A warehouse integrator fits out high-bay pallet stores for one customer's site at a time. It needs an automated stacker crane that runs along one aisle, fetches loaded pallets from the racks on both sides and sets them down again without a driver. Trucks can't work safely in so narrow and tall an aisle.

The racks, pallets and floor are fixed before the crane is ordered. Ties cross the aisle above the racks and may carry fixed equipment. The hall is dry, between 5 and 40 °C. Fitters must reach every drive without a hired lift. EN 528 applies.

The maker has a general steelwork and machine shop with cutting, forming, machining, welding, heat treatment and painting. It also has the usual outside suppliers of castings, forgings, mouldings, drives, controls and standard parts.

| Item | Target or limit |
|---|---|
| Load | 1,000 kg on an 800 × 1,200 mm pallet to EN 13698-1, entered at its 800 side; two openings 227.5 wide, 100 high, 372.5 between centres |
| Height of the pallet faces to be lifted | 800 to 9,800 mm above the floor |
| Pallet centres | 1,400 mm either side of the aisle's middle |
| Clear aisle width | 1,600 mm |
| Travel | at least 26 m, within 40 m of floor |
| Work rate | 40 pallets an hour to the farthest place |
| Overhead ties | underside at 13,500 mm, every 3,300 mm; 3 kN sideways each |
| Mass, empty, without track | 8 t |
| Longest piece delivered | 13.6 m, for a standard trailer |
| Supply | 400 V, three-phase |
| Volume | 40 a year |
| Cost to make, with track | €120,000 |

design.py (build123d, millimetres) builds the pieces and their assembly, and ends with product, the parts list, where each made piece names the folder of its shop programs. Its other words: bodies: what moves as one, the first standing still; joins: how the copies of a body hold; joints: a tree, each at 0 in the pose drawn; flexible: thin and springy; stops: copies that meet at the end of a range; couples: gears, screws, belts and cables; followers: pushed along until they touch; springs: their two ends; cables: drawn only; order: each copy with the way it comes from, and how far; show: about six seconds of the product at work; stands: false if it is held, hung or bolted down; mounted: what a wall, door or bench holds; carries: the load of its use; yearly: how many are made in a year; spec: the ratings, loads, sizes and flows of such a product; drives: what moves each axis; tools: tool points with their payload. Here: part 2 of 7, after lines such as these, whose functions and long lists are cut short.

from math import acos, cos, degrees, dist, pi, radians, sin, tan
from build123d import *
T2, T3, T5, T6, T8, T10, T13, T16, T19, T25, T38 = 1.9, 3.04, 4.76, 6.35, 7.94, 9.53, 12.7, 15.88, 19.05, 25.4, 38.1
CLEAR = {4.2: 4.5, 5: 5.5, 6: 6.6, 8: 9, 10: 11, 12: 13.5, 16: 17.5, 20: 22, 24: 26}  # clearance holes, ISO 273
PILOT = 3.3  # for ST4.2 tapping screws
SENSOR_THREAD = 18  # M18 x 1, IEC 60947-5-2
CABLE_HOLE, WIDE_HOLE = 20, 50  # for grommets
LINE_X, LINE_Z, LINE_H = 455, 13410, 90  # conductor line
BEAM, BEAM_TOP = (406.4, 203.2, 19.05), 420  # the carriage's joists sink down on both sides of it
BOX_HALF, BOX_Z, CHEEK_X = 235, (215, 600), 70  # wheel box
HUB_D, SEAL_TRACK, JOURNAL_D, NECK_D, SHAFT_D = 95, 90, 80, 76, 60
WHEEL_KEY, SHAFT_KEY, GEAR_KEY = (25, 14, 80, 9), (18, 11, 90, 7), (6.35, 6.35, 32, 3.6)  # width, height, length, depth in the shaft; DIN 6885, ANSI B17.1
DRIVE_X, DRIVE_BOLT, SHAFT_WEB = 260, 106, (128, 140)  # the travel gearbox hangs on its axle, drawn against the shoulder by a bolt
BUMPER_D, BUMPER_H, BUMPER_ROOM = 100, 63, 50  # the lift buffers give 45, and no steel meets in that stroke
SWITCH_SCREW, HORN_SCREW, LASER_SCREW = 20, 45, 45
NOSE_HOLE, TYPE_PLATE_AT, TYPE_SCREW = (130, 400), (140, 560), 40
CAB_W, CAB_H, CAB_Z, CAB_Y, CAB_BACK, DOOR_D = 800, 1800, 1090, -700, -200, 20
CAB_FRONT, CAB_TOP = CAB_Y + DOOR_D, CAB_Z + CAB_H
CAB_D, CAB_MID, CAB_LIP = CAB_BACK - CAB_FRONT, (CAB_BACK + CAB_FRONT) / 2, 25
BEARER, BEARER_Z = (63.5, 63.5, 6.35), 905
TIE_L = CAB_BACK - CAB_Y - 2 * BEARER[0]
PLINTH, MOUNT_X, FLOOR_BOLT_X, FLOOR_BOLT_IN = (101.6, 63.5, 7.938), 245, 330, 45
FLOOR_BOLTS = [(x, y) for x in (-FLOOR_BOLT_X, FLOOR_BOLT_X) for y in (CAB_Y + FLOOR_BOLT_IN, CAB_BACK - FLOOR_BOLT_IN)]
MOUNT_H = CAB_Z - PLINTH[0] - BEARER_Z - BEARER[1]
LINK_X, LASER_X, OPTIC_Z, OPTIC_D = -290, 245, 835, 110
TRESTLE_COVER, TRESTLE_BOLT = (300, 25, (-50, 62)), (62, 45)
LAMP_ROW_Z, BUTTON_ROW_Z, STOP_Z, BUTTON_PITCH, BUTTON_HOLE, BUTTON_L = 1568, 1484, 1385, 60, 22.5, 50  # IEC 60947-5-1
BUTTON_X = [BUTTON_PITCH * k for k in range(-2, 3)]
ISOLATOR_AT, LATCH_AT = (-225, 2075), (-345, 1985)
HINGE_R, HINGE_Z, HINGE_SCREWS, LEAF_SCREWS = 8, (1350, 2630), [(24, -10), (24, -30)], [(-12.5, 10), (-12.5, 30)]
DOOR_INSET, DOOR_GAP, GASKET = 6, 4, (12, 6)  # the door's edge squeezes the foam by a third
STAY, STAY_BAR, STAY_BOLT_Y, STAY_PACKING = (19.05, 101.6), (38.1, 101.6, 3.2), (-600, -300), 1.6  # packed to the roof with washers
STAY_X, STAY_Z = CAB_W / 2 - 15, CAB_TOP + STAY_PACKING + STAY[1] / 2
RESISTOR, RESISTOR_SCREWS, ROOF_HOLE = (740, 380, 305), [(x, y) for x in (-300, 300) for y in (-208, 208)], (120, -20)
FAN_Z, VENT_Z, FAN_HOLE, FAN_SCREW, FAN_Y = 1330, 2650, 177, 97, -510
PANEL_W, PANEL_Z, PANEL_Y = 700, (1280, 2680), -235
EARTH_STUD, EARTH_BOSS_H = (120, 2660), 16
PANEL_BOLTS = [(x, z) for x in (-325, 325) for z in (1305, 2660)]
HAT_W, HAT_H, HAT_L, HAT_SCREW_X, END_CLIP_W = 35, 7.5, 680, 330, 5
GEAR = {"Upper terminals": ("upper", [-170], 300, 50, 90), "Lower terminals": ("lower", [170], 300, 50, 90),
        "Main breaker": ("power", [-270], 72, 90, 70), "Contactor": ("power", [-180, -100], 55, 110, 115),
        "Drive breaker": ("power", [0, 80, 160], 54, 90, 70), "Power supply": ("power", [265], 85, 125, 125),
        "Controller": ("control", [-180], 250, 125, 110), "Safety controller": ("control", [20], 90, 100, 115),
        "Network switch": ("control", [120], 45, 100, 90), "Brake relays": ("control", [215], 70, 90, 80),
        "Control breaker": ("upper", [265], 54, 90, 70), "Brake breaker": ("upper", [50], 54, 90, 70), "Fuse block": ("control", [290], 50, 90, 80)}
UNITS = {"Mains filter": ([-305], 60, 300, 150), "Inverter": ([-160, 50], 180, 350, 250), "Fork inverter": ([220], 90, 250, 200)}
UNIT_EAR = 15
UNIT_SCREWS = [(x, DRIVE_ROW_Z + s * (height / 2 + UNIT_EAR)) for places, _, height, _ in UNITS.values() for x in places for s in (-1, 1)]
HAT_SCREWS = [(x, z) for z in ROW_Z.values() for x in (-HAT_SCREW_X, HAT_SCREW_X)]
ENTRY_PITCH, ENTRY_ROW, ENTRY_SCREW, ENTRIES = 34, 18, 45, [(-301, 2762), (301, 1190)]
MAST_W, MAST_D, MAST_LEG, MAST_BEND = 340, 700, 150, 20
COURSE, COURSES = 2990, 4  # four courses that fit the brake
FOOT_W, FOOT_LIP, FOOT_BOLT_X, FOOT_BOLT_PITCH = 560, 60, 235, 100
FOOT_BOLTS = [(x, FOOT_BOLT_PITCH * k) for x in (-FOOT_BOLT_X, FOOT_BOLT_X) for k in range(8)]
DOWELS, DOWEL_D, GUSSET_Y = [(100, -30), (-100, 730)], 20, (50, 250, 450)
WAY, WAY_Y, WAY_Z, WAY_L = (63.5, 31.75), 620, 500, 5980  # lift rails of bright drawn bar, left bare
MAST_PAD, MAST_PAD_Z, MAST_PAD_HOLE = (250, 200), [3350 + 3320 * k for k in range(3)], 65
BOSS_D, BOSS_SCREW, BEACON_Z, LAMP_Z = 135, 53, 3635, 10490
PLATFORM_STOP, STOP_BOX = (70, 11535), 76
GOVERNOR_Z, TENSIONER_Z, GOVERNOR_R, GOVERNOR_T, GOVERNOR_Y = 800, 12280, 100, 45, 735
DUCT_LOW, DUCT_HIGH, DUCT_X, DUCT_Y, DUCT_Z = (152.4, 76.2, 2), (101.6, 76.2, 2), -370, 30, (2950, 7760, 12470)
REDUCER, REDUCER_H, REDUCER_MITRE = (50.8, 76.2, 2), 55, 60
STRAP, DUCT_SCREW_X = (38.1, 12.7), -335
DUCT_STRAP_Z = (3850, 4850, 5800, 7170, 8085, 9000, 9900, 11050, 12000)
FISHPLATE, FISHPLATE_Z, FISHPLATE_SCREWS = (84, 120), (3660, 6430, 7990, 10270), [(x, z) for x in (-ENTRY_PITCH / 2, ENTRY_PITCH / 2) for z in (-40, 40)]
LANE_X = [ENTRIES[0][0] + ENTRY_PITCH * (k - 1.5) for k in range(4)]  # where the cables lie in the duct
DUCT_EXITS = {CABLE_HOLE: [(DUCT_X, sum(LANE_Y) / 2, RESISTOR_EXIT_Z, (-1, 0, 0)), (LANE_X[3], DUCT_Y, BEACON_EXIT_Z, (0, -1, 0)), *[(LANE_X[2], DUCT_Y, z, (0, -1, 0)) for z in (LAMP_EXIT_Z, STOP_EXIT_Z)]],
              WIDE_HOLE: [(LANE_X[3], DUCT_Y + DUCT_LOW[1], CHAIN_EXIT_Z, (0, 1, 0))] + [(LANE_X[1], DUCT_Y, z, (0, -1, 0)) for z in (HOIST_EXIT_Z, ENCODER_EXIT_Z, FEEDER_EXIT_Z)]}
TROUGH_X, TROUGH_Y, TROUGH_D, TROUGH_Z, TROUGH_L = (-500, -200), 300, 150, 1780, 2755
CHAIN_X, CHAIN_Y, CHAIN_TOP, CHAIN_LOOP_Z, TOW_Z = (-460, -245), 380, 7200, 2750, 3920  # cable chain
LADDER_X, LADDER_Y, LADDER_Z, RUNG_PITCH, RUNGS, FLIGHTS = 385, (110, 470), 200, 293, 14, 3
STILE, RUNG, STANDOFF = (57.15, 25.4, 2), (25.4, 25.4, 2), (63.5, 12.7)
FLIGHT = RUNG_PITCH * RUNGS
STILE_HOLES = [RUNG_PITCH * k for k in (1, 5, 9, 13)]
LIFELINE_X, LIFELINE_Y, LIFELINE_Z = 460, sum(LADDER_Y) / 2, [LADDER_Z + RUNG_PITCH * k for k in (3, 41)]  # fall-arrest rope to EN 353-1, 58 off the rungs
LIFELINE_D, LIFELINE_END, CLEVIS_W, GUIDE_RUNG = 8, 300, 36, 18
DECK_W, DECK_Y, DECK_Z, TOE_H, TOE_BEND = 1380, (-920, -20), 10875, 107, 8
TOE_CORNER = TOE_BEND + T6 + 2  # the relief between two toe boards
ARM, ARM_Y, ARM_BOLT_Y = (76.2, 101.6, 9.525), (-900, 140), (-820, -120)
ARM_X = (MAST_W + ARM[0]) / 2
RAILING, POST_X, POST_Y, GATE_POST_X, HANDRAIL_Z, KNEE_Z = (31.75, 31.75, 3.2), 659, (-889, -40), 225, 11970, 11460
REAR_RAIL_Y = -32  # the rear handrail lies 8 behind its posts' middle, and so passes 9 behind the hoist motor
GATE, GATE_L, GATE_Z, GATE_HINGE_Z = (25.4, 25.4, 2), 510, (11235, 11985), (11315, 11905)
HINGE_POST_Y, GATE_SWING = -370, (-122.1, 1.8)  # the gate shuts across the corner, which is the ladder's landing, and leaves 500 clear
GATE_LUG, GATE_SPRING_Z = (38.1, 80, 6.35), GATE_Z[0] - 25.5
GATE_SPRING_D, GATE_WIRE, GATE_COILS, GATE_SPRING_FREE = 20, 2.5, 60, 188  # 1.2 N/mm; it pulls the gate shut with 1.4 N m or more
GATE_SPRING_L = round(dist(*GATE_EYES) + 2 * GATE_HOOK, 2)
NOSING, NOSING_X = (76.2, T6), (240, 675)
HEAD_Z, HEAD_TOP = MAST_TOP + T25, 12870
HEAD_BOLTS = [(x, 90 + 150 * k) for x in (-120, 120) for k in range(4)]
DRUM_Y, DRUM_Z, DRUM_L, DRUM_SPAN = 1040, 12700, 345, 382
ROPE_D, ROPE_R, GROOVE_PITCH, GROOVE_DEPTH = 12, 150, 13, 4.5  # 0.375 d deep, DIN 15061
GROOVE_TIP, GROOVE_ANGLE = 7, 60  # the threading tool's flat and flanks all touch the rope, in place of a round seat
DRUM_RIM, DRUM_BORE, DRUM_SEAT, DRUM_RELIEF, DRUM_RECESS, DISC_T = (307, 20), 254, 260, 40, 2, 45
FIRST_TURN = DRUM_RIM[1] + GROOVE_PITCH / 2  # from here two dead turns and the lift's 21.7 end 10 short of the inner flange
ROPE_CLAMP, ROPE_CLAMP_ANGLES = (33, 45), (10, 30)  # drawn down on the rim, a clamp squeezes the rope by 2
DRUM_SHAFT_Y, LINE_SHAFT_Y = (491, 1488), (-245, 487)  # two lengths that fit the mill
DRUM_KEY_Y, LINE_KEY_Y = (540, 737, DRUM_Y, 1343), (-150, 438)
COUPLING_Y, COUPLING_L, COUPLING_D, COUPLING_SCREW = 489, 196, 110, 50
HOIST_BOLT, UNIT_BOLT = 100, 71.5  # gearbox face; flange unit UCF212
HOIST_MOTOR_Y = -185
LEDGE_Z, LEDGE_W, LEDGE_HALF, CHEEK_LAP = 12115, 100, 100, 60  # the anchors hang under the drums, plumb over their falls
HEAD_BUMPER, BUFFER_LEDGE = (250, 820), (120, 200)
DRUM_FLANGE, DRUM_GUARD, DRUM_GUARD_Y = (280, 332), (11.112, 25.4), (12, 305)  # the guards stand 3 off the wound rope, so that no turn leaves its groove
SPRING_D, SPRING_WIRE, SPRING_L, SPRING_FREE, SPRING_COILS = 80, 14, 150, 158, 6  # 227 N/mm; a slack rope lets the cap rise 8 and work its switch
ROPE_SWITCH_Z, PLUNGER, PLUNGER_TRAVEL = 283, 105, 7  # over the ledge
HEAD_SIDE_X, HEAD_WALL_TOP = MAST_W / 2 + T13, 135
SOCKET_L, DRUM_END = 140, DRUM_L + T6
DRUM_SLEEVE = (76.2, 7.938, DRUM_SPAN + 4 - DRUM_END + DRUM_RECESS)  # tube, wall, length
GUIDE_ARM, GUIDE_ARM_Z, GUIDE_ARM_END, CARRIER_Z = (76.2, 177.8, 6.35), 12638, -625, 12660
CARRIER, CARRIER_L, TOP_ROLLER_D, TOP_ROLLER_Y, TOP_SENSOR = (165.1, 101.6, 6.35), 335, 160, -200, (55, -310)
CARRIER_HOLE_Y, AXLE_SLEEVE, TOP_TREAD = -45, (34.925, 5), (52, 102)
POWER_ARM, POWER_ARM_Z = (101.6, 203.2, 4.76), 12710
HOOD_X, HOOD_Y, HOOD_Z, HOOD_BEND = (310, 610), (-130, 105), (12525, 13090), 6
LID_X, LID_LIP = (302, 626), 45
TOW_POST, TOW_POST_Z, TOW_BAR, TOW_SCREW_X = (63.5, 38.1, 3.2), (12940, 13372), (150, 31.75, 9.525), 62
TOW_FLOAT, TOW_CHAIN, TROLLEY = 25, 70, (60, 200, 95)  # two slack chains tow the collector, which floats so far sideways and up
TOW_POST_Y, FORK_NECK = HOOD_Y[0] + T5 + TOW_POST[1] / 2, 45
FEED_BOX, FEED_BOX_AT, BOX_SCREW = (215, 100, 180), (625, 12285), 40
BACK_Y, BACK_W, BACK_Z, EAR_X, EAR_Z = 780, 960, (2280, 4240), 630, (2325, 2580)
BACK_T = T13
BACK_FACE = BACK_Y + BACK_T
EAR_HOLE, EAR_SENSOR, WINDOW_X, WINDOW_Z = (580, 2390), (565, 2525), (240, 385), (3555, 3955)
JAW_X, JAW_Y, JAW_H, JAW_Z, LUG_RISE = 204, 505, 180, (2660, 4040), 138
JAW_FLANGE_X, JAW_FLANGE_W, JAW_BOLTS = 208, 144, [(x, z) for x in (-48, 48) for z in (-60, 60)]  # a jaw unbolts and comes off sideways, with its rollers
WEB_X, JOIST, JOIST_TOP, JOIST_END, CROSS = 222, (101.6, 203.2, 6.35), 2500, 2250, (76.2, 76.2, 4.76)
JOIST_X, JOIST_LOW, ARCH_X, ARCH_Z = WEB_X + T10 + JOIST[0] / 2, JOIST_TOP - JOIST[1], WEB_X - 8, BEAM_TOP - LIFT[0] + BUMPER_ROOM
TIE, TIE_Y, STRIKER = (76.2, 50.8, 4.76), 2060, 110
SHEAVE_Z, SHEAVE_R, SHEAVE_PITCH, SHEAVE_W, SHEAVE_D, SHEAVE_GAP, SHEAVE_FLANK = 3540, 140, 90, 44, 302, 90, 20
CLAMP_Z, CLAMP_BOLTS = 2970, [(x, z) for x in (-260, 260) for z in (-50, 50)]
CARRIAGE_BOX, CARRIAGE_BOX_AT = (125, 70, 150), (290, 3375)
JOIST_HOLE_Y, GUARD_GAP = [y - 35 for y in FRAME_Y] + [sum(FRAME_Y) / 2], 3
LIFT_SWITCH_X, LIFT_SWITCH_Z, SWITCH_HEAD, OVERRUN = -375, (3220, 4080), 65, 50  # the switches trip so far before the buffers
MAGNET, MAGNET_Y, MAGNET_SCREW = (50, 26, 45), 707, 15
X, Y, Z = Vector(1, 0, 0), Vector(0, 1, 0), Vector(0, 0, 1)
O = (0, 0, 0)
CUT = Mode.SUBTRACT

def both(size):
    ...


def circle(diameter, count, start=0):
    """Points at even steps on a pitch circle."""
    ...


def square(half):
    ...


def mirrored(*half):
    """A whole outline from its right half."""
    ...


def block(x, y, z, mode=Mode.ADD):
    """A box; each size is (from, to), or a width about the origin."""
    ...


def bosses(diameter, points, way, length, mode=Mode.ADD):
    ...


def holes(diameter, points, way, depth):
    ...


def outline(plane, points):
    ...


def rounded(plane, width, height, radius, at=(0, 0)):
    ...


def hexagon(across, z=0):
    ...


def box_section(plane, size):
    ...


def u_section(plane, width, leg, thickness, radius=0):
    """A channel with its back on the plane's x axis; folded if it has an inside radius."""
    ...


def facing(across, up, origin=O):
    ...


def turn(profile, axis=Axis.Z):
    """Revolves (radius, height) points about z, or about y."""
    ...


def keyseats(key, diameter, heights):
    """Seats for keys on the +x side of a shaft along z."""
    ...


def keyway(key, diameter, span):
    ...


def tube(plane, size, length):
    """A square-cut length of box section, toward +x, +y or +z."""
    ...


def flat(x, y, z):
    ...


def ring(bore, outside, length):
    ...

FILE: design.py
def make_grease_nipple():
    with BuildPart() as p:
        turn([(0, -6), (3, -6), (3, 4), (2, 7), (3.2, 9), (2, 11), (0, 11)])
        extrude(hexagon(7), 3)
    return p.part


def motor_fins(plane, diameter, count):
    """The ribbed section of a motor's frame."""
    with BuildSketch(plane) as s:
        Circle(diameter / 2 - 14)
        with PolarLocations(diameter / 2 - 10, count):
            Rectangle(20, 6)
    return s.sketch


def make_travel_motor():
    """Bevel gear motor, upright; its flange lies on x = 0."""
    axis = 125
    with BuildPart() as p:
        bosses(350, [O], X, 22)
        extrude(rounded(Plane.YZ.offset(22), 250, 320, 45, (0, 30)), 226, dir=X)
        bosses(150, [(248, 0, 0)], X, 10)
        bosses(230, [(axis + 10, 0, 190)], Z, 45)
        bosses(300, [(axis, 0, 235)], Z, 25)
        extrude(motor_fins(Plane((axis, 0, 260)), 296, 20), 420)
        bosses(304, [(axis, 0, 680)], Z, 190)  # fan and brake cowl
        chamfer(p.edges().group_by(Axis.Z)[-1], 25)
        bosses(90, [(axis, 0, 870)], Z, 50)  # encoder
        extrude(rounded(Plane.XZ.offset(110), 170, 190, 12, (axis, 510)), 88, dir=-Y)  # terminal box
        bosses(14, [(axis, 145, 760)], Y, 45)  # brake release lever
        bosses(18, [(axis, 188, 745)], Z, 170)
        holes(85.1, [O], X, 250)
        holes(SHAFT_D, [O], X, 258)
        holes(120.2, [(99.9, 0, 0)], X, 50.2)
        holes(16, [(0, y, z) for y, z in square(DRIVE_BOLT)], X, 26)
    return p.part


def make_hollow_shaft(web=None):
    """The output of a bevel gear motor; the web takes a retaining bolt."""
    with BuildPart() as p:
        turn([(SHAFT_D / 2 + 1, 0), (42.5, 0), (42.5, 100), (60, 100), (60, 150), (42.5, 150), (42.5, 249.9), (SHAFT_D / 2, 249.9), (SHAFT_D / 2, 1)])
        keyway(SHAFT_KEY, SHAFT_D, (0, 250))
        if web:
            turn([(CLEAR[16] / 2, web[0]), (40, web[0]), (40, web[1]), (CLEAR[16] / 2, web[1])])
    return p.part


# ======== Cabinet
def make_front_trestle():
    low, top, wing = BOX_Z[1] + T10 - OPTIC_Z, BEARER_Z - OPTIC_Z, -60
    with BuildPart() as p:
        extrude(outline(Plane.XZ, mirrored((165, low), (165, wing), (355, wing), (355, top))), T10, dir=Y)
        extrude(outline(Plane.XZ, mirrored((60, -150), (12, -40), (12, 10))), T10, dir=Y, mode=CUT)
        holes(CLEAR[6], [(at + x, 0, 0) for at in (LINK_X, LASER_X) for x in both(LASER_SCREW)], Y, T10)
        holes(8, [(x, 0, TRESTLE_BOLT[1]) for x in both(TRESTLE_BOLT[0])], Y, T10)
    return p.part


def make_trestle_cover():
    width, leg, (low, top) = TRESTLE_COVER
    with BuildPart() as p:
        extrude(u_section(facing(X, -Y, (0, 0, low)), width, leg, T2, T2), top - low, dir=Z)
        extrude(outline(Plane.XZ, mirrored((35, low), (12, -25), (12, 10))), T2, dir=-Y, mode=CUT)
        holes(CLEAR[8], [(x, 0, TRESTLE_BOLT[1]) for x in both(TRESTLE_BOLT[0])], -Y, T2)
    return p.part


def make_rear_trestle():
    with BuildPart() as p:
        block(320, (0, T10), (0, BEARER_Z - BEAM_TOP))
        holes(160, [(0, 0, 320)], Y, T10)
    return p.part


def make_bearer():
    with BuildPart() as p:
        extrude(box_section(Plane.YZ, BEARER), CAB_W / 2, both=True)
        holes(CLEAR[10], [(x, 0, 0) for x in both(MOUNT_X)], Z, BEARER[1])
    return p.part


def make_bearer_tie():
    return tube(Plane.XZ, BEARER, TIE_L)


def make_rubber_mount():
    with BuildPart() as p:
        turn([(0, -28), (5, -28), (5, 0), (32, 0), (32, MOUNT_H), (5, MOUNT_H), (5, 5), (0, 5)])
    return p.part


def make_plinth_rail():
    """Its back lies on y = 0."""
    with BuildPart() as p:
        extrude(u_section(facing(Z, Y), *PLINTH), CAB_W / 2, both=True)
        holes(CLEAR[10], [(x, PLINTH[1] / 2, 0) for x in both(MOUNT_X)], -Z, PLINTH[0])
        holes(8, [(x, FLOOR_BOLT_IN, 0) for x in both(FLOOR_BOLT_X)], Z, PLINTH[0])
        holes(5, [(x, 0, 0) for x in both(TYPE_SCREW)], Y, PLINTH[2])
    return p.part


def make_plinth_side():
    with BuildPart() as p:
        extrude(u_section(facing(Z, X), *PLINTH), TIE_L / 2, both=True)
    return p.part


def make_cabinet_floor():
    with BuildPart() as p:
        block(CAB_W, CAB_D, (0, T3))
        holes(CLEAR[8], [(x, y - CAB_MID) for x, y in FLOOR_BOLTS], Z, T3)
    return p.part


def make_cabinet_roof():
    with BuildPart() as p:
        block(CAB_W, CAB_D, (0, T3))
        holes(CLEAR[6], [(x, y - CAB_MID) for x in both(STAY_X) for y in STAY_BOLT_Y], Z, T3)
        holes(CLEAR[6], RESISTOR_SCREWS, Z, T3)
        holes(WIDE_HOLE, [ROOF_HOLE], Z, T3)
    return p.part


def make_cabinet_side(right=False):
    """The left side takes the fan, the right one the outlet filter and the hinges."""
    inward, vent = (-X, VENT_Z - CAB_Z) if right else (X, FAN_Z - CAB_Z)
    with BuildPart() as p:
        extrude(u_section(facing(Y, inward, (0, 0, T3)), CAB_D, CAB_LIP, T2, T2), CAB_H - 2 * T3, dir=Z)
        extrude(rounded(Plane.YZ, FAN_HOLE, FAN_HOLE, 3, (FAN_Y - CAB_MID, vent)), T2, dir=inward, mode=CUT)
        holes(PILOT, [(0, FAN_Y - CAB_MID + y, vent) for y in both(FAN_SCREW)], inward, T2)
        if right:
            holes(PILOT, [(0, y - CAB_D / 2, at + z - CAB_Z) for at in HINGE_Z for y, z in HINGE_SCREWS], inward, T2)
    return p.part


def make_hinge_side():
    return make_cabinet_side(right=True)


def make_cabinet_back():
    with BuildPart() as p:
        block(CAB_W - 20, (-T3, 0), (T3, CAB_H - T3))
        for x, z in ENTRIES:
            extrude(rounded(Plane.XZ, 130, 64, 4, (x, z - CAB_Z)), T3, dir=-Y, mode=CUT)
            holes(CLEAR[5], [(x, 0, z - CAB_Z + s) for s in both(ENTRY_SCREW)], -Y, T3)
    return p.part


def make_door():
    width, height, bend, depth = CAB_W - 2 * DOOR_INSET, CAB_H - 2 * DOOR_INSET, 2 * T2, DOOR_D - DOOR_GAP
    controls = [(x, z) for x in BUTTON_X for z in (LAMP_ROW_Z, BUTTON_ROW_Z)] + [(0, STOP_Z), ISOLATOR_AT, LATCH_AT]
    with BuildPart() as p:
        extrude(u_section(facing(X, Y, (0, 0, CAB_H / 2)), width, depth, T2, T2), height / 2 - bend - 1, both=True)
        extrude(u_section(facing(Z, Y, (0, 0, CAB_H / 2)), height, depth, T2, T2), width / 2 - bend - 1, both=True)  # the corners are welded shut, and drawn open
        holes(BUTTON_HOLE, [(x, 0, z - CAB_Z) for x, z in controls], Y, T2)
        holes(PILOT, [(width / 2, DOOR_D + y, at + z - CAB_Z) for at in HINGE_Z for y, z in LEAF_SCREWS], -X, T2)
    return p.part


def make_door_sill():
    return flat(CAB_W - 2 * CAB_LIP, (0, T2), (0, CAB_LIP - T3))


def make_door_gasket():
    width, height = CAB_W - 8, CAB_H - 8
    with BuildPart() as p:
        block(width, (-GASKET[1], 0), height)
        block(width - 2 * GASKET[0], (-GASKET[1], 0), height - 2 * GASKET[0], CUT)
    return p.part


def control_profile(head):
    """A 22 mm panel device: its barrel behind z = 0, its head in front."""
    return [(0, -BUTTON_L), (11, -BUTTON_L), (11, 0), *head]


def make_pilot_lamp():
    with BuildPart() as p:
        turn(control_profile([(15, 0), (15, 6), (13, 13), (8, 17), (0, 18)]))
    return p.part


def make_push_button():
    with BuildPart() as p:
        turn(control_profile([(15, 0), (15, 10), (12, 10), (12, 14), (0, 14)]))
    return p.part


def make_stop_button():
    with BuildPart() as p:
        turn(control_profile([(15, 0), (15, 22), (21, 22), (21, 32), (12, 38), (0, 39)]))
    return p.part


def make_isolator():
    with BuildPart() as p:
        turn(control_profile([(30, 0), (30, 14), (0, 14)]))
        extrude(rounded(Plane.XY.offset(14), 85, 18, 6, (15, 0)), 22)
    return p.part


def make_latch_body():
    with BuildPart() as p:
        turn([(6.05, -20), (11, -20), (11, 0), (16, 0), (16, 6), (6.05, 6)])
    return p.part


def make_latch_handle():
    with BuildPart() as p:
        extrude(outline(Plane.XY.offset(6.1), [(-40, 33), (-40, -33), (-20, -33), (-20, -65), (65, -65), (65, -33), (90, -33), (90, 33)]), 18, dir=Z)
        bosses(12, [(0, 0, 6.1)], -Z, 6.1 + DOOR_D + T2)
        block(8, 8, (-DOOR_D - T2 - 2.8, -DOOR_D))
        holes(5, [(0, 0, -DOOR_D - T2 - T3)], Z, 14)
    return p.part


def make_latch_cam():
    with BuildPart() as p:
        extrude(outline(Plane.YZ.offset(12), mirrored((11, -T3), (11, -2), (5.5, 0))), 58, dir=-X)  # the ramps draw the door on to its gasket
        block(8.2, 8.2, (-T3, 0), CUT)
    return p.part


def make_filter(depth):
    """Louvred filter, with or without its fan; its flange lies on x = 0."""
    with BuildPart() as p:
        extrude(rounded(Plane.YZ, 210, 210, 8), 6, dir=-X)
        block((0, depth), FAN_HOLE - 3, FAN_HOLE - 3)
        for k in range(-3, 4):
            block((-6, -1), 164, (22 * k - 6, 22 * k + 6), CUT)
        holes(CLEAR[4.2], [(0, y, 0) for y in both(FAN_SCREW)], -X, 6)
    return p.part


def make_cable_entry():
    with BuildPart() as p:
        extrude(rounded(Plane.XZ, 142, 110, 8), 10, dir=Y)
        holes(24, [(ENTRY_PITCH * (k - 1.5), 0, z) for k in range(4) for z in both(ENTRY_ROW)], Y, 10)
        holes(CLEAR[5], [(0, 0, z) for z in both(ENTRY_SCREW)], Y, 10)
    return p.part


def make_panel_boss():
    return ring(8, 31.75, CAB_BACK - T2 - T3 - T6 - PANEL_Y)


def make_earth_boss():
    return ring(8, 31.75, EARTH_BOSS_H)


def make_mounting_panel():
    low, high = PANEL_Z
    with BuildPart() as p:
        block(PANEL_W, (0, T6), (0, high - low))
        for d, points in ((CLEAR[8], PANEL_BOLTS + [EARTH_STUD]), (6, UNIT_SCREWS), (5, HAT_SCREWS)):
            holes(d, [(x, 0, z - low) for x, z in points], Y, T6)
    return p.part


def make_hat_rail():
    w = HAT_W / 2
    with BuildPart() as p:
        extrude(outline(facing(Z, -Y), mirrored((13.5, 0), (13.5, HAT_H - 1), (w, HAT_H - 1), (w, HAT_H), (12.5, HAT_H), (12.5, 1))), HAT_L / 2, both=True)
        holes(CLEAR[5], [(x, 0, 0) for x in both(HAT_SCREW_X)], -Y, 1)
    return p.part


def make_switchgear(name):
    """A device that snaps on a top-hat rail, whose face lies on y = 0."""
    _, _, width, height, depth = GEAR[name]
    w = HAT_W / 2
    with BuildPart() as p:
        extrude(outline(facing(Z, -Y), mirrored((w, 0), (w, -1), (w - 0.5, -1), (w, -5), (w + 1.5, -5), (w + 1.5, 0), (height / 2, 0), (height / 2, depth - 12),
                                                (height / 4, depth - 12), (height / 4, depth))), width / 2, both=True)
        for k in range(1, width // 18):
            x = width * (k / (width // 18) - 0.5)
            block((x - 0.5, x + 0.5), (-depth, 2 - depth), height, CUT)
    return p.part


def make_end_clip():
    """Bites on the rail's edges, and keeps a device from creeping along it."""
    with BuildPart() as p:
        block(END_CLIP_W, (-28, 4), 48)
        block(END_CLIP_W, (0, 4), HAT_W, CUT)
    return p.part


def make_panel_unit(name):
    _, width, height, depth = UNITS[name]
    with BuildPart() as p:
        block(width, (-depth, 0), height)
        block(width, (-4, 0), height + 4 * UNIT_EAR)
        block(width / 2, (-depth - 6, -depth), (0, height / 3))
        holes(CLEAR[6], [(0, 0, z) for z in both(height / 2 + UNIT_EAR)], -Y, 4)
    return p.part


def make_braking_resistor():
    width, depth, height = RESISTOR
    with BuildPart() as p:
        block(width - 8, depth - 8, (0, height - 20))
        block(width, depth, (height - 20, height))
        block(width - 8, depth + 60, (0, 4))
        extrude(rounded(Plane.XZ.offset(depth / 2 - 4), 220, 60, 20, (0, 140)), 3, dir=-Y)
        for x in both(width / 2):
            for z in range(130, 260, 30):
                block((x - 8, x + 8), depth - 80, (z, z + 12), CUT)
        holes(CLEAR[6], RESISTOR_SCREWS, Z, 4)
        holes(80, [ROOF_HOLE], Z, 20)  # terminal chamber
    return p.part


def make_cabinet_stay():
    with BuildPart() as p:
        block(STAY[0], (0, -CAB_FRONT - STAY_BAR[0]), STAY[1])
        holes(6, [(0, y - CAB_FRONT, -STAY[1] / 2) for y in STAY_BOLT_Y], Z, 15)
    return p.part


def make_stay_bar():
    return tube(Plane.YZ, STAY_BAR, CAB_W)


# ======== Mast
def make_mast_shell():
    with BuildPart() as p:
        extrude(u_section(Plane.XY, MAST_W, MAST_LEG, T10, MAST_BEND), COURSE)
    return p.part


def make_mast_web():
    return flat(T10, MAST_D - 2 * MAST_LEG, (0, COURSE))


def make_diaphragm():
    w, d, snipe = MAST_W / 2 - T10, MAST_D / 2 - T10, MAST_BEND + 10
    with BuildPart() as p:
        extrude(outline(Plane.XY, mirrored((w - snipe, -d), (w, snipe - d), (w, d - snipe), (w - snipe, d))), T6, dir=Z)
        extrude(rounded(Plane.XY, 2 * w - 120, 2 * d - 140, 50), T6, mode=CUT)
    return p.part


def make_mast_foot():
    with BuildPart() as p:
        block(FOOT_W, (-FOOT_LIP, MAST_D + FOOT_LIP), (0, T25))
        extrude(rounded(Plane.XY, MAST_W - 120, MAST_D - 140, 50, (0, MAST_D / 2)), T25, mode=CUT)
        holes(CLEAR[24], FOOT_BOLTS, Z, T25)
        holes(DOWEL_D, DOWELS, Z, T25)
    return p.part


def make_foot_gusset():
    with BuildPart() as p:
        extrude(outline(Plane.XZ, [(15, 0), (100, 0), (100, 25), (20, 220), (0, 220), (0, 15)]), T13 / 2, both=True)
    return p.part


def make_mast_cap():
    with BuildPart() as p:
        extrude(rounded(Plane.XY, MAST_W, MAST_D, MAST_BEND, (0, MAST_D / 2)), T25)
        holes(120, [(0, MAST_D / 2)], Z, T25)
        holes(20, HEAD_BOLTS, Z, T25)
    return p.part


def make_lift_rail():
    """Two lengths make a rail: they are butt welded and dressed flush before they go on the mast."""
    return flat(WAY[1], WAY[0], (0, WAY_L))


def make_mast_pad():
    with BuildPart() as p:
        extrude(rounded(Plane.XZ, *MAST_PAD, 8), T19, dir=-Y)
        holes(16, [(x, 0, 0) for x in both(MAST_PAD_HOLE)], -Y, T19)
    return p.part


def make_lifting_bracket():
    with BuildPart() as p:
        extrude(u_section(facing(X, -Y), 210, 90, T8, 12), 75, both=True)
        holes(CLEAR[16], [(x, 0, 0) for x in both(MAST_PAD_HOLE)], -Y, T8)
        holes(26, [(-105, -60, 0)], X, 210)  # for a shackle pin
    return p.part


def make_mast_boss():
    with BuildPart() as p:
        bosses(BOSS_D, [O], -Y, T13)
        holes(8, [(x, 0, 0) for x in both(BOSS_SCREW)], -Y, T13)
    return p.part


def make_beacon():
    with BuildPart() as p:
        turn([(0, 0), (64, 0), (64, -10), (44, -10), (44, -40), (41, -40), (41, -125), (0, -125)], Axis.Y)
        fillet(p.edges().group_by(Axis.Y)[0], 30)
        holes(CLEAR[8], [(x, 0, 0) for x in both(BOSS_SCREW)], -Y, 10)
    return p.part


def make_work_lamp():
    with BuildPart() as p:
        turn([(0, 0), (64, 0), (64, -10), (25, -10), (25, -90), (50, -100), (82, -140), (95, -185), (95, -200), (85, -200), (50, -212), (0, -216)], Axis.Y)
        holes(CLEAR[8], [(x, 0, 0) for x in both(BOSS_SCREW)], -Y, 10)
    return p.part


def make_governor():
    """The cased wheel of the overspeed governor or of its tension pulley."""
    with BuildPart() as p:
        bosses(2 * GOVERNOR_R + 30, [O], -Y, GOVERNOR_T)
        block(2 * GOVERNOR_R + 30, (-GOVERNOR_T, 0), (0, GOVERNOR_R))
        bosses(60, [(0, -GOVERNOR_T, 0)], -Y, 8)
        with BuildSketch(Plane.XZ.offset(GOVERNOR_Y - MAST_D - T13)):  # the rope's way
            with Locations((0, GOVERNOR_R)):
                SlotCenterToCenter(2 * GOVERNOR_R, 2 * GOVERNOR_R + 14, rotation=90)
                SlotCenterToCenter(2 * GOVERNOR_R, 2 * GOVERNOR_R - 14, rotation=90, mode=CUT)
        extrude(amount=7, both=True, mode=CUT)
        holes(CLEAR[8], [(x, 0, 0) for x in both(BOSS_SCREW)], -Y, GOVERNOR_T)
    return p.part


def make_duct(size, low, high):
    """Cable trunking, drawn from its outer front corner."""
    with BuildPart() as p:
        extrude(box_section(Plane((size[0] / 2, size[1] / 2, 0)), size), high - low)
        holes(PILOT, [(DUCT_SCREW_X - DUCT_X, size[1] / 2, z - low) for z in DUCT_STRAP_Z if low < z < high], Y, size[1])
        holes(PILOT, [(LANE_X[1] + x - DUCT_X, 0, at + z - low) for at in FISHPLATE_Z if low < at < high for x, z in FISHPLATE_SCREWS], Y, size[2])
        for d, exits in DUCT_EXITS.items():
            for x, y, z, way in exits:
                if low < z < high:
                    holes(d, [(x - DUCT_X, y - DUCT_Y, z - low)], -Vector(way), size[2])
    return p.part


def make_lower_duct():
    return make_duct(DUCT_LOW, *DUCT_Z[:2])


def make_upper_duct():
    return make_duct(DUCT_HIGH, *DUCT_Z[1:])


def make_duct_reducer():
    with BuildPart() as p:
        extrude(box_section(Plane.XY, REDUCER), 2 * REDUCER_H)
        split(bisect_by=Plane((0, 0, REDUCER_H), z_dir=(sin(radians(REDUCER_MITRE)), 0, cos(radians(REDUCER_MITRE)))), keep=Keep.BOTTOM)
    return p.part


def make_duct_fishplate():  # the lengths that it joins are drawn as one
    with BuildPart() as p:
        extrude(rounded(Plane.XZ, *FISHPLATE, 4), T2, dir=-Y)
        holes(CLEAR[4.2], [(x, 0, z) for x, z in FISHPLATE_SCREWS], -Y, T2)
    return p.part


def make_duct_strap():
    with BuildPart() as p:
        block((-25, -MAST_W / 2 - DUCT_SCREW_X), (0, STRAP[1]), STRAP[0])
        holes(CLEAR[4.2], [O], Y, STRAP[1])
    return p.part


def make_chain_trough():
    with BuildPart() as p:
        extrude(u_section(Plane.XY, TROUGH_X[1] - TROUGH_X[0], TROUGH_D, T3, 3.5), TROUGH_L)
    return p.part


def make_trough_rib():
    return flat((TROUGH_X[0] + MAST_W / 2, 0), (-STRAP[0], 0), STRAP[1])


def make_chain_bracket():
    with BuildPart() as p:
        block(70, (TROUGH_Y + T3 - CHAIN_Y, 40), (0, T6))
        holes(26, [O], Z, T6)
    return p.part


def make_magnet_arm():  # reaches round the rollers to a limit switch
    root, inner, outer, end = -MAST_W / 2, LIFT_SWITCH_X + MAGNET[0] / 2, LIFT_SWITCH_X - MAGNET[0] / 2, MAGNET_Y + MAGNET[1] / 2
    with BuildPart() as p:
        extrude(outline(Plane.XY, [(root, 370), (root, 470), (inner, 470), (inner, end), (outer, end), (outer, 400)]), T10, dir=-Z)
        holes(5, [(LIFT_SWITCH_X + x, MAGNET_Y) for x in both(MAGNET_SCREW)], -Z, T10)
    return p.part


def make_lift_magnet():
    with BuildPart() as p:
        extrude(rounded(Plane.XY, *MAGNET[:2], 4), MAGNET[2])
        holes(CLEAR[5], [(x, 0) for x in both(MAGNET_SCREW)], Z, MAGNET[2])
    return p.part


def make_ladder_standoff():
    with BuildPart() as p:
        block((MAST_W / 2 - LADDER_X, 25), (0, STANDOFF[1]), STANDOFF[0])
        holes(10, [O], Y, STANDOFF[1])
    return p.part


def make_ladder_stile():
    with BuildPart() as p:
        extrude(box_section(Plane.XY, STILE), FLIGHT)
        holes(CLEAR[10], [(0, 0, z) for z in STILE_HOLES], Y, STILE[1])
        holes(CLEAR[16], [(0, 0, z) for z in STILE_HOLES], -Y, STILE[1])
        holes(CLEAR[10], [(0, -STILE[1] / 2, RUNG_PITCH * (k + 0.5)) for k in range(RUNGS)], Y, STILE[1])  # vent the rungs in the zinc bath
    return p.part


def make_ladder_rung():
    return tube(Plane.XZ, RUNG, LADDER_Y[1] - LADDER_Y[0] - STILE[1])


def make_lifeline_bracket():
    """Reaches from the mast out between two rungs; 40 MPa at its root under 15 kN."""
    root = MAST_W / 2 - LIFELINE_X
    with BuildPart() as p:
        extrude(outline(Plane.XZ, [(root, -100), (25, -25), (25, 25), (root, 100)]), T16 / 2, both=True)
        holes(CLEAR[12], [(0, -T16 / 2, 0)], Y, T16)
    return p.part


def make_lifeline_end(diameter):
    """The energy absorber or the tensioner, hanging from its clevis."""
    r = diameter / 2
    with BuildPart() as p:
        block(36, CLEVIS_W, (-55, 18))
        block(36, T16, (-40, 18), CUT)
        turn([(0, -LIFELINE_END), (8, -LIFELINE_END), (8, -240), (r, -230), (r, -65), (12, -55), (0, -55)])
        holes(CLEAR[12], [(0, -CLEVIS_W / 2, 0)], Y, CLEVIS_W)
    return p.part


def make_lifeline_guide():
    """Clips on a rung, and keeps the rope from swinging."""
    reach = LIFELINE_X - LADDER_X
    with BuildPart() as p:
        extrude(outline(Plane.XZ, [(-20, -22), (25, -22), (reach + 15, -10), (reach + 15, 10), (25, 22), (-20, 22)]), 20, both=True)
        block((-20, RUNG[0] / 2), 40, RUNG[1], CUT)
        block((reach - LIFELINE_D, reach + 15), LIFELINE_D + 1, 44, CUT)
    return p.part


# ======== Platform
def make_platform_arm():
    with BuildPart() as p:
        extrude(box_section(Plane.XZ, ARM), ARM_Y[1] - ARM_Y[0], dir=Y)
        holes(8, [(0, y - ARM_Y[0], 0) for y in ARM_BOLT_Y], Z, ARM[1])
    return p.part


def make_platform_floor():
    """Floor with toe boards at the front and both sides, drawn from its front edge."""
    depth, corner = DECK_Y[1] - DECK_Y[0], TOE_CORNER
    with BuildPart() as p:
        extrude(u_section(facing(Y, Z, (0, depth, 0)), 2 * depth, TOE_H, T6, TOE_BEND), DECK_W / 2 - corner, both=True)
        block(DECK_W, (depth, 2 * depth), (0, TOE_H), CUT)
        extrude(u_section(facing(X, Z, (0, corner, 0)), DECK_W, TOE_H, T6, TOE_BEND), depth - corner, dir=Y)
        holes(CLEAR[8], [(x, y - DECK_Y[0]) for x in both(ARM_X) for y in ARM_BOLT_Y], Z, T6)
    return p.part


def make_railing_post():
    return tube(Plane.XY, RAILING, HANDRAIL_Z - RAILING[0] / 2 - DECK_Z - T6)


def make_front_handrail():
    return tube(Plane.YZ, RAILING, 2 * POST_X + RAILING[0])


def make_rear_handrail():
    return tube(Plane.YZ, RAILING, POST_X + GATE_POST_X)


def make_side_handrail():
    return tube(Plane.XZ, RAILING, REAR_RAIL_Y - POST_Y[0])


def make_front_knee_rail():
    return tube(Plane.YZ, RAILING, POST_X - RAILING[0])


def make_rear_knee_rail():
    return tube(Plane.YZ, RAILING, POST_X + GATE_POST_X - RAILING[0])


def make_side_knee_rail():
    return tube(Plane.XZ, RAILING, POST_Y[1] - POST_Y[0] - RAILING[0])


def make_short_handrail():
    return tube(Plane.XZ, RAILING, HINGE_POST_Y - POST_Y[0])


def make_short_knee_rail():
    return tube(Plane.XZ, RAILING, HINGE_POST_Y - POST_Y[0] - RAILING[0])


def make_step_nosing():
    return flat(NOSING_X, (0, NOSING[0]), (0, NOSING[1]))


def make_rear_toe_board():
    """Stands on the floor between the two rear posts, level with the folded boards."""
    return flat((0, POST_X + GATE_POST_X - RAILING[0]), T6, (0, TOE_H - T6))


def make_gate_stile():
    return tube(Plane.XY, GATE, GATE_Z[1] - GATE_Z[0])


def make_gate_rail():
    return tube(Plane.XZ, GATE, GATE_L - 2 * GATE[0])


def make_spring_lug():
    with BuildPart() as p:
        block(GATE_LUG[0], (12 - GATE_LUG[1], 12), (-GATE_LUG[2], 0))
        holes(8, [O], -Z, GATE_LUG[2])
    return p.part


def make_gate_spring():  # drawn to the middle of its eyes' wire, with a sleeve for the coils
    r, neck = (GATE_SPRING_D - GATE_WIRE) / 2, 12.5
    with BuildPart() as p:
        bosses(GATE_SPRING_D, [(0, 0, neck)], Z, GATE_SPRING_L - 2 * neck)
        holes(GATE_SPRING_D - 2 * GATE_WIRE, [O], Z, GATE_SPRING_L)
        with Locations((0, 0, r), (0, 0, GATE_SPRING_L - r)):
            Torus(r, GATE_WIRE / 2, rotation=(90, 0, 0))
        block(2 * GATE_SPRING_D, 2 * GATE_SPRING_D, (0, GATE_SPRING_L), Mode.INTERSECT)
    return p.part


def make_platform_stop():
    """A cased stop button, whose back lies on y = 0."""
    with BuildPart() as p:
        extrude(rounded(Plane.XZ, 128, 72, 10), 10, dir=-Y)
        extrude(rounded(Plane.XZ, STOP_BOX, STOP_BOX, 8), 62, dir=-Y)
        turn([(0, -62), (15, -62), (15, -80), (21, -80), (21, -90), (12, -96), (0, -97)], Axis.Y)
        holes(CLEAR[8], [(x, 0, 0) for x in both(BOSS_SCREW)], -Y, 10)
    return p.part


# ======== Head and hoist
def make_head_base():
    with BuildPart() as p:
        block(MAST_W, (0, MAST_D), (0, T25))
        holes(CLEAR[20], HEAD_BOLTS, Z, T25)
    return p.part

def make_head_wall(thickness, bolt, hole):
    """A cross wall of the head, drawn about the drum's axis."""
    with BuildPart() as p:
        block(MAST_W, (0, thickness), (HEAD_Z + T25 - DRUM_Z, HEAD_WALL_TOP))
        holes(90, [O], Y, thickness)
        holes(hole, [(x, 0, z) for x, z in square(bolt)], Y, thickness)
    return p.part


def make_gearbox_wall():
    return make_head_wall(T25, HOIST_BOLT, CLEAR[16])


def make_bearing_wall():
    return make_head_wall(T19, UNIT_BOLT, 16)


def make_head_side():
    """The carriage's back rises into the notch as the buffers give; the rope clamps' bolts pass the windows."""
    length, front, rear = DRUM_Y + DRUM_SPAN, DRUM_Z + HEAD_WALL_TOP - HEAD_Z, HEAD_TOP - HEAD_Z
    notch = [(BACK_Y - 55, 0), (BACK_Y - 15, BUMPER_ROOM), (BACK_FACE + 15, BUMPER_ROOM), (BACK_FACE + 95, 0)]
    with BuildPart() as p:
        extrude(outline(Plane.YZ, [(0, 0), *notch, (length, 0), (length, rear), (200, rear), (120, front), (0, front)]), T13 / 2, both=True)
        for y in both(DRUM_END - DRUM_RIM[1] / 2):
            extrude(rounded(Plane.YZ, 26, 90, 10, (DRUM_Y + y, DRUM_Z - HEAD_Z)), T13, both=True, mode=CUT)
    return p.part


def make_buffer_ledge():
    with BuildPart() as p:
        block((0, BUFFER_LEDGE[0]), BUFFER_LEDGE[1], (0, T19))
        holes(12, [(HEAD_BUMPER[0] - HEAD_SIDE_X, 0)], Z, T19)
    return p.part


def make_anchor_cheek():
    """Straddles the head's left side and carries the anchor ledge; drawn about the falls, from the ledge's underside."""
    w, seat = LEDGE_W / 2 + 10, HEAD_Z - LEDGE_Z
    with BuildPart() as p:
        extrude(outline(Plane.XZ, [(-w, -12), (w, -12), (w, seat), (10, seat + CHEEK_LAP), (-w, seat + CHEEK_LAP)]), T13 / 2, both=True)
        block((SHEAVE_R - HEAD_SIDE_X - 0.3, SHEAVE_R - MAST_W / 2), T13, (seat, seat + CHEEK_LAP), CUT)
        holes(5, [(x, -T13 / 2, ROPE_SWITCH_Z) for x in both(SWITCH_SCREW)], Y, T13)
    return p.part


def make_anchor_ledge():
    with BuildPart() as p:
        block(LEDGE_W, 2 * LEDGE_HALF, (0, T16))
        holes(CLEAR[16], [(0, y) for y in both(SHEAVE_PITCH / 2)], Z, T16)
    return p.part


def make_wedge_socket():
    """Rope socket with its rod; z = 0 is the ledge's underside."""
    with BuildPart() as p:
        extrude(outline(Plane.XZ, mirrored((14, -SOCKET_L), (32, -45), (16, -15))), 14, both=True)
        bosses(16, [(0, 0, -15)], Z, SPRING_L + 68)
    return p.part


def make_spring_cap():
    return ring(CLEAR[16], SPRING_D + 4, T10)


def make_anchor_spring():  # drawn as the sleeve that its coils fill
    return ring(SPRING_D - 2 * SPRING_WIRE, SPRING_D, SPRING_L)


def drum_profile():
    rim, root, bore, seat = DRUM_RIM[0] / 2, ROPE_R - ROPE_D / 2, DRUM_BORE / 2, DRUM_SEAT / 2
    crest, near, far = root + GROOVE_DEPTH, DRUM_RECESS + DISC_T, DRUM_L - DISC_T
    return [(seat + 1, 0), (rim - 1, 0), (rim, 1), (rim, DRUM_RIM[1]), (root - 0.5, DRUM_RIM[1]), (root - 0.5, DRUM_RELIEF), (crest, DRUM_RELIEF), (crest, DRUM_L),
            (seat + 1, DRUM_L), (seat, DRUM_L - 1), (seat, far), (bore, far), (bore, near), (seat, near), (seat, 1)]


def clamp_seats(left):
    """Where the rope clamps lie on a drum's rim."""
    ways = [X.rotate(Axis.Z, -angle if left else angle) for angle in ROPE_CLAMP_ANGLES]
    return [Plane(way * DRUM_RIM[0] / 2 + Z * DRUM_RIM[1] / 2, x_dir=Z, z_dir=way) for way in ways]


def make_drum(left):
    root, out, tip = ROPE_R - ROPE_D / 2, GROOVE_DEPTH + 0.3, GROOVE_TIP / 2
    mouth = tip + out * tan(radians(GROOVE_ANGLE / 2))
    with BuildPart() as groove:
        with BuildLine() as path:
            Helix(GROOVE_PITCH, GROOVE_PITCH, root, lefthand=left)
        sweep(outline(Plane.XZ, [(root, -tip), (root + out, -mouth), (root + out, mouth), (root, tip)]), path.line, is_frenet=True)
    with BuildPart() as p:
        turn(drum_profile())
        with Locations(*[(0, 0, FIRST_TURN + GROOVE_PITCH * k) for k in range(int((DRUM_L - FIRST_TURN) / GROOVE_PITCH) + 2)]):
            add(groove.part, mode=CUT)
        for seat in clamp_seats(left):
            holes(10, [seat.origin], -seat.z_dir, 30)
    return p.part


def make_right_drum():
    return make_drum(False)


def make_left_drum():
    return make_drum(True)


def disc_profile():
    bore, rim = SHAFT_D / 2, DRUM_SEAT / 2 - 0.05
    return [(bore + 1, 0), (rim - 1, 0), (rim, 1), (rim, DISC_T - 1), (rim - 1, DISC_T), (bore + 1, DISC_T), (bore, DISC_T - 1), (bore, 1)]


def make_drum_disc():
    with BuildPart() as p:
        turn(disc_profile())
        keyway(SHAFT_KEY, SHAFT_D, (0, DISC_T))
        holes(50, circle(150, 4, 45), Z, DISC_T)
    return p.part


def make_drum_flange():
    return ring(*DRUM_FLANGE, T6)


def make_drum_guard():
    return flat(DRUM_GUARD[0], DRUM_GUARD_Y, DRUM_GUARD[1])


def make_rope_clamp():
    with BuildPart() as p:
        extrude(rounded(Plane.XY, *ROPE_CLAMP, 4, ((ROPE_CLAMP[0] - DRUM_RIM[1]) / 2, 0)), T13)
        holes(CLEAR[10], [O], Z, T13)
    return p.part


def make_drum_sleeve():
    return ring(DRUM_SLEEVE[0] - 2 * DRUM_SLEEVE[1], DRUM_SLEEVE[0], DRUM_SLEEVE[2])


def make_keyed_shaft(diameter, key, ends, seats):
    with BuildPart() as p:
        bosses(diameter, [O], Z, ends[1] - ends[0])
        keyseats(key, diameter, [z - ends[0] for z in seats])
    return p.part


def make_drum_shaft():
    return make_keyed_shaft(SHAFT_D, SHAFT_KEY, DRUM_SHAFT_Y, DRUM_KEY_Y)


def make_line_shaft():
    return make_keyed_shaft(SHAFT_D, SHAFT_KEY, LINE_SHAFT_Y, LINE_KEY_Y)


def make_coupling():
    bore, hub, end = SHAFT_D / 2 + 0.02, COUPLING_D / 2, COUPLING_L / 2
    with BuildPart() as p:
        turn([(bore, -end), (hub, -end), (hub, -22), (85, -22), (85, 22), (hub, 22), (hub, end), (bore, end)])
        keyway(SHAFT_KEY, SHAFT_D, COUPLING_L)
        holes(10, [(0, 0, z) for z in both(COUPLING_SCREW)], -Y, hub)
    return p.part


def make_flange_unit():
    """Housing and outer ring of a UCF212."""
    with BuildPart() as p:
        extrude(rounded(Plane.XY, 175, 175, 16), 18)
        turn([(0, 18), (70, 18), (64, 48), (0, 48)])
        holes(80.1, [O], Z, 48)
        holes(19, square(UNIT_BOLT), Z, 18)
    return p.part


def make_hoist_motor():
    """Bevel gear motor that hangs motor down; its face lies on y = 0."""
    y = HOIST_MOTOR_Y
    with BuildPart() as p:
        extrude(rounded(Plane.XZ, 250, 250, 30), 45, dir=-Y)
        extrude(rounded(Plane.XZ.offset(45), 230, 380, 85, (0, 55)), 270, dir=-Y)
        fillet(p.edges().group_by(Axis.Y)[0], 30)
        bosses(210, [(-135, y, 0)], X, 270)  # side covers
        bosses(22, [(-147, y + u, z) for u, z in circle(170, 6)], X, 294)
        bosses(140, [(0, -315, 120)], -Y, 18)  # inspection cover
        bosses(16, [(x, -333, 120 + z) for x, z in circle(110, 6)], -Y, 8)
        bosses(24, [(0, y - 70, 240)], Z, 35)  # breather
        for x in (-50, 0, 50):
            block((x - 5, x + 5), (-325, -300), (-85, 40))  # ribs
        bosses(34, [(x, -290, 130 + z) for x, z in circle(232, 8, 22.5) if z > -60], Y, 200)  # the case's bolts, in their bosses
        bosses(20, [(x, -299, 130 + z) for x, z in circle(232, 8, 22.5) if z > -60], Y, 9)
        bosses(190, [(0, y, -110)], -Z, 60)
        bosses(335, [(0, y, -165)], -Z, 40)  # motor flange
        bosses(24, [(u, y + v, -205) for u, v in circle(300, 4, 45)], -Z, 10)
        bosses(235, [(0, y, -205)], -Z, 95)
        extrude(motor_fins(Plane((0, y, -620)), 256, 20), 320)
        bosses(256, [(0, y, -620)], -Z, 150)  # fan and brake cowl
        chamfer(p.edges().group_by(Axis.Z)[0], 22)
        bosses(80, [(0, y, -770)], -Z, 35)  # encoder
        extrude(rounded(Plane.XZ.offset(-y + 60), 205, 200, 14, (0, -500)), 125, dir=-Y)  # terminal box
        extrude(rounded(Plane.XZ.offset(-y + 185), 150, 140, 10, (0, -500)), 6, dir=-Y)
        bosses(10, [(x, y - 185, z - 500) for x, z in square(87)], -Y, 4)
        holes(85.1, [O], -Y, 250)
        holes(120.2, [(0, -99.9, 0)], -Y, 50.2)
        holes(16, [(x, 0, z) for x, z in square(HOIST_BOLT)], -Y, 26)
    return p.part


def make_guide_arm():
    return tube(Plane.YZ, GUIDE_ARM, -GUIDE_ARM_END - HEAD_SIDE_X)


def make_roller_carrier():
    with BuildPart() as p:
        extrude(box_section(Plane.XZ, CARRIER), CARRIER_L, dir=-Y)
        holes(round(AXLE_SLEEVE[0]), [(0, TOP_ROLLER_Y, -CARRIER[1] / 2)], Z, CARRIER[1])
        holes(SENSOR_THREAD, [(x, TOP_SENSOR[1], 0) for x in both(TOP_SENSOR[0])], Z, CARRIER[1])
        holes(SENSOR_THREAD, [(0, TOP_SENSOR[1], -10)], -X, CARRIER[0])
        holes(CABLE_HOLE, [(0, CARRIER_HOLE_Y, 0)], -Z, CARRIER[1])
    return p.part


def make_carrier_cap():
    with BuildPart() as p:
        extrude(rounded(Plane.XZ, CARRIER[0] - 4, CARRIER[1] - 4, 12), T5, dir=-Y)
    return p.part


def make_axle_sleeve():
    return ring(AXLE_SLEEVE[0] - 2 * AXLE_SLEEVE[1], AXLE_SLEEVE[0], CARRIER[1])


def make_top_roller_axle():  # its eccentric sets the roller by 3 either way, and is drawn concentric
    with BuildPart() as p:
        turn([(0, -CARRIER[1] - 20), (12, -CARRIER[1] - 20), (12, 0), (24, 0), (24, TOP_TREAD[1] + 4), (0, TOP_TREAD[1] + 4)])
    return p.part


def make_top_roller():
    r, (low, high) = TOP_ROLLER_D / 2, TOP_TREAD
    with BuildPart() as p:
        turn([(24.05, low), (r - 4, low), (r, low + 4), (r, high - 4), (r - 4, high), (24.05, high)])
    return p.part


def make_collector_arm():
    return tube(Plane.YZ, POWER_ARM, HOOD_X[0] - HEAD_SIDE_X)


def make_collector_bracket():
    with BuildPart() as p:
        extrude(u_section(Plane.XY, HOOD_X[1] - HOOD_X[0], HOOD_Y[1] - HOOD_Y[0], T5, HOOD_BEND), HOOD_Z[1] - HOOD_Z[0])
    return p.part


def make_bracket_lid():
    """Its right edge is turned up."""
    width, depth = LID_X[1] - LID_X[0], HOOD_Y[1] - HOOD_Y[0]
    with BuildPart() as p:
        extrude(u_section(facing(X, Z, (0, -10, 0)), 2 * width, LID_LIP, T5, HOOD_BEND), depth + 10, dir=Y)
        block((-width, 0), (-10, depth), (0, LID_LIP), CUT)
        extrude(rounded(Plane.XY, TOW_POST[0] + 2, TOW_POST[1] + 2, 4, (LINE_X - LID_X[0], TOW_POST_Y - HOOD_Y[0])), T5, mode=CUT)
    return p.part


def make_tow_post():
    return tube(Plane.XY, TOW_POST, TOW_POST_Z[1] - TOW_POST_Z[0])


def make_tow_bar():
    with BuildPart() as p:
        block(*TOW_BAR[:2], (0, TOW_BAR[2]))
        holes(8, [(x, 0) for x in both(TOW_SCREW_X)], Z, TOW_BAR[2])
    return p.part


def make_tow_fork():
    """A frame round the collector, with an eye for a chain at each end."""
    window = TROLLEY[1] + 2 * TOW_CHAIN
    with BuildPart() as p:
        block(TOW_BAR[0], (-TOW_BAR[1] / 2, FORK_NECK + window + 20), (-T8, 0))
        block(TOW_POST[0] + 20, TOW_POST[1] + 12, (-T8, 0), CUT)
        extrude(rounded(Plane.XY, TROLLEY[0] + 2 * TOW_FLOAT, window, 8, (0, FORK_NECK + window / 2)), -T8, mode=CUT)
        holes(CLEAR[8], [(x, 0) for x in both(TOW_SCREW_X)] + [(0, FORK_NECK - 10), (0, FORK_NECK + window + 10)], -Z, T8)
    return p.part


def make_collector():
    """Its brush trolley runs inside the conductor line, whose underside is z = 0."""
    width, length, drop = TROLLEY
    with BuildPart() as p:
        block(47.6, (-10, length + 10), (6.2, LINE_H - 6.2))
        block(12, (10, length - 10), (-10, 7))
        block(width, (0, length), (-drop, -10))
    return p.part


def make_box_plate():
    neck, top = HOOD_X[1] - FEED_BOX_AT[0], HOOD_Z[0] + 100 - FEED_BOX_AT[1]
    with BuildPart() as p:
        extrude(outline(Plane.XZ, [(-80, -60), (80, -60), (80, 60), (neck + 15, 100), (neck + 15, top), (-80, top)]), T5, dir=Y)
        holes(CLEAR[6], [(x, 0, 0) for x in both(BOX_SCREW)], Y, T5)
    return p.part


# ======== Lift carriage
def make_carriage_back():
    w, (low, top), outer = BACK_W / 2, BACK_Z, JOIST_X + JOIST[0] / 2
    edge = mirrored((ARCH_X, ARCH_Z), (ARCH_X, JOIST_LOW), (outer, JOIST_LOW), (outer + 15, low), (w, low), (w, EAR_Z[0]), (EAR_X, EAR_Z[0]), (EAR_X, EAR_Z[1]), (w, EAR_Z[1]), (w, top))
    drilled = {30: [(x, EAR_HOLE[1]) for x in both(EAR_HOLE[0])], SENSOR_THREAD: [(x, EAR_SENSOR[1]) for x in both(EAR_SENSOR[0])],
               CLEAR[16]: [(x, CLAMP_Z + z) for x, z in CLAMP_BOLTS] + [(at + x, level + z) for at in both(JAW_FLANGE_X) for level in JAW_Z for x, z in JAW_BOLTS],
               CLEAR[6]: [(CARRIAGE_BOX_AT[0] + x, CARRIAGE_BOX_AT[1]) for x in both(BOX_SCREW)],
               5: [(LIFT_SWITCH_X + x, z) for x in both(SWITCH_SCREW) for z in LIFT_SWITCH_Z]}
    with BuildPart() as p:
        with BuildSketch(Plane.XZ.shift_origin((0, 0, -low))):
            Polygon(*edge, align=None)
            with Locations(*[(x, sum(WINDOW_Z) / 2) for x in both(sum(WINDOW_X) / 2)]):
                RectangleRounded(WINDOW_X[1] - WINDOW_X[0], WINDOW_Z[1] - WINDOW_Z[0], 10, mode=CUT)
            with Locations((0, CLAMP_Z + 50)):
                RectangleRounded(260, 560, 60, mode=CUT)
            with Locations((JOIST_X, JOIST_TOP - JOIST[1] / 2)):
                RectangleRounded(84, 150, 10, mode=CUT)  # for the cables in the joist
            for d, points in drilled.items():
                with Locations(*points):
                    Circle(d / 2, mode=CUT)
        extrude(amount=BACK_T, dir=Y)
    return p.part


def make_carriage_web():
    top, deck = BACK_Z[1] - BACK_Z[0], JOIST_TOP - BACK_Z[0]
    with BuildPart() as p:
        extrude(outline(Plane.YZ, [(0, 50), (490, 50), (490, deck), (370, 600), (370, 1430), (140, 1430), (70, top), (0, top)]), T10 / 2, both=True)
        holes(200, [(-T10 / 2, 190, z) for z in (520, 900)], X, T10)
    return p.part


def make_joist():
    with BuildPart() as p:
        extrude(box_section(Plane.XZ, JOIST), JOIST_END - BACK_FACE, dir=Y)
        holes(CABLE_HOLE, [(0, y - BACK_FACE, 0) for y in JOIST_HOLE_Y], Z, JOIST[1])
    return p.part


def make_cross_tube():
    return tube(Plane.YZ, CROSS, 2 * WEB_X)


def make_joist_tie():
    return tube(Plane.YZ, TIE, 2 * (WEB_X + T10))


def make_striker_pad():
    return flat(STRIKER, STRIKER, (0, T10))
